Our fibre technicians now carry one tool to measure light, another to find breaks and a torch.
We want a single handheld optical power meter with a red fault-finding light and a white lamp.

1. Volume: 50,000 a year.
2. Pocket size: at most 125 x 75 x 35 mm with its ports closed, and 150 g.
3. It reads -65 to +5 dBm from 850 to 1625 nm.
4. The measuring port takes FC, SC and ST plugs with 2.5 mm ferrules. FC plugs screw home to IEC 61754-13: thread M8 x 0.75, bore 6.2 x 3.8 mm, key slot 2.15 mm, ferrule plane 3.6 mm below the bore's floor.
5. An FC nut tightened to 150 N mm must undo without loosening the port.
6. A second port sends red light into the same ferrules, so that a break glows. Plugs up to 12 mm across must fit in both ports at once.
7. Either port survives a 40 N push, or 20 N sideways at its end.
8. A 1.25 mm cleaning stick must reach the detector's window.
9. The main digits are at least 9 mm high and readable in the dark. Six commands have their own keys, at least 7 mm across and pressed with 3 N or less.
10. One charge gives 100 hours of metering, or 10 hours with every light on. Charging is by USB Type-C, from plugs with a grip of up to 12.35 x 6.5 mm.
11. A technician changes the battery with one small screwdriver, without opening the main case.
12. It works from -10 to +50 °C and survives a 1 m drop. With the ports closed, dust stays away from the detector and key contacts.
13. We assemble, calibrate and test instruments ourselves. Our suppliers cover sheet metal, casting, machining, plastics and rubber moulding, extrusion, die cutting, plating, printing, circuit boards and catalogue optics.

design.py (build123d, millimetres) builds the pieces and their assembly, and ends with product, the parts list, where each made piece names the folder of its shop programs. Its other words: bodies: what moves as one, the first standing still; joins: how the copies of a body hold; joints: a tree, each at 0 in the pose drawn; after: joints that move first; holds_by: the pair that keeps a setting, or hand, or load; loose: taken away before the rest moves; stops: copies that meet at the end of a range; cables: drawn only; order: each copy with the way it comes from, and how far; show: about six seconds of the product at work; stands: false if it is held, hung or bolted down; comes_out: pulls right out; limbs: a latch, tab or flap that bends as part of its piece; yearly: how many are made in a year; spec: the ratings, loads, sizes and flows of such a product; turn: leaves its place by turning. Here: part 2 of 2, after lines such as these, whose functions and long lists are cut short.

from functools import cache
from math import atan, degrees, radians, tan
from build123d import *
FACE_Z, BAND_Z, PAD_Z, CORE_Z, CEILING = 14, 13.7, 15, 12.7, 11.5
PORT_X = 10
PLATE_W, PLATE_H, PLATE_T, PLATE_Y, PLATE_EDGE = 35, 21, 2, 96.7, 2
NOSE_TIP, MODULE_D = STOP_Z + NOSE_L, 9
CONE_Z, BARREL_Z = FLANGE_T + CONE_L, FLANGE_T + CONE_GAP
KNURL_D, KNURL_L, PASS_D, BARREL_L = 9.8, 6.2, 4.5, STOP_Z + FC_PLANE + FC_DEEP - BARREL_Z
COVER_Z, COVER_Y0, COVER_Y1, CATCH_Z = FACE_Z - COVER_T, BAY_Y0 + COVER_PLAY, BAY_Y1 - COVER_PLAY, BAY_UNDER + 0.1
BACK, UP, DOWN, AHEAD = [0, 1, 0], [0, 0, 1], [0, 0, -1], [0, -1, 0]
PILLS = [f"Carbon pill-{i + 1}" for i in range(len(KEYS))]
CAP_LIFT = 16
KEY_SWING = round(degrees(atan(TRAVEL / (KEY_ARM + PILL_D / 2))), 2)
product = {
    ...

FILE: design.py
    "order": [
        {"put": ["Front shell-1"]}, {"put": ["Front bumper-1"], "from": AHEAD, "travel": 20},
        {"put": ["Screen lens-1"], "from": BACK, "travel": 20}, {"put": ["Screen gasket-1"], "from": BACK, "travel": 20}, {"put": ["Key panel-1"], "from": AHEAD, "travel": 10},
        {"group": "keys", "steps": [{"put": ["Keypad-1"]}, {"put": PILLS, "from": BACK, "travel": 5}]}, {"put": ["@keys"], "from": BACK, "travel": 25},
        {"group": "board", "steps": [{"put": ["Main board-1"]}, {"put": ["Shield can-1"], "from": BACK, "travel": 10}, {"put": ["Backlight-1"], "from": AHEAD, "travel": 10},
                                     {"put": ["LCD glass-1", "LCD pins-1", "LCD segments-1"], "from": AHEAD, "travel": 12}]},
        {"put": ["@board"], "from": BACK, "travel": 25}, {"put": [f"Screw-{i}" for i in (1, 2, 3, 4)], "from": BACK, "travel": 15},
        {"group": "meter port", "steps": [{"put": ["Detector holder-1"]}, *[{"put": [copy], "from": DOWN, "travel": 20} for copy in ("Split sleeve-1", "Ferrule stop-1", "Photodiode-1")]]},
        {"group": "ports", "steps": [{"put": ["Port plate-1"]}, {"put": ["@meter port"], "from": UP, "travel": 10}, {"put": ["Laser module-1", "Laser sleeve-1"], "from": UP, "travel": 10},
                                     {"put": ["Earth tag-1", "Earth tag-2"], "from": DOWN, "travel": 10}, {"put": ["Panel nut-1", "Panel nut-2"], "from": DOWN, "travel": 10},
                                     {"put": ["Lamp LED-1"], "from": DOWN, "travel": 10}]},
        {"put": ["@ports"], "from": BACK, "travel": 25},
        {"group": "back", "steps": [{"put": ["Rear shell-1"]}, {"put": ["Rear bumper-1"], "from": BACK, "travel": 20}]},
        {"put": ["@back"], "from": BACK, "travel": 25}, {"put": [f"Screw-{i}" for i in (5, 6, 7, 8)], "from": BACK, "travel": 25},
        {"put": ["Cell pad-1", "Cell pad-2"], "from": BACK, "travel": 15}, {"put": ["Cell-1"], "from": BACK, "travel": 15},
        {"put": ["Battery cover-1"], "turn": {"at": [0, FACE_Z, COVER_Y1], "axis": [1, 0, 0], "angle": 10}, "path": [[0, 0.3, -1.5], [0, 20, 0]]},
        {"put": ["Screw-9"], "from": BACK, "travel": 12}, {"put": ["Rating label-1"], "from": BACK, "travel": 5},
        {"put": ["Port barrel-1"], "from": UP, "travel": 12}, {"put": ["Dust cap-1", "Dust cap-2"], "from": UP, "travel": CAP_LIFT}],
    "show": [{"move": {"meter cap": CAP_LIFT}, "seconds": 1}, {"move": {"power key": KEY_SWING}, "seconds": 0.4}, {"light": True, "move": {"power key": 0}, "seconds": 0.6},
             {"move": {"wavelength key": KEY_SWING}, "seconds": 0.4}, {"move": {"wavelength key": 0}, "seconds": 0.4}, {"move": {"laser cap": CAP_LIFT}, "seconds": 1},
             {"move": {"lamp key": KEY_SWING}, "seconds": 0.4}, {"move": {"lamp key": 0}, "seconds": 0.8}, {"move": {"meter cap": 0, "laser cap": 0}, "seconds": 1}],
    "stands": False,
    "spec": {"size": [66, 30, 112], "grams": 130, "volts": 3.7, "watts": 0.3, "celsius": [-10, 50], "drop_mm": 1000,  # watts: with all three lights on
             "mates": [["Port barrel-1", "M8x0.75"], ["Split sleeve-1", "2.5 mm ferrule"], ["Laser sleeve-1", "2.5 mm ferrule"], ["Main board-1", "USB Type-C socket"]],
             "loads": [load for copy, x, top in (("Port barrel-1", -PORT_X, BARREL_Z + BARREL_L), ("Laser module-1", PORT_X, NOSE_TIP))
                       for load in ({"on": copy, "newtons": 40, "way": DOWN}, {"on": copy, "newtons": 20, "way": BACK, "at": [x, 0, PLATE_Y + top]})]},
}
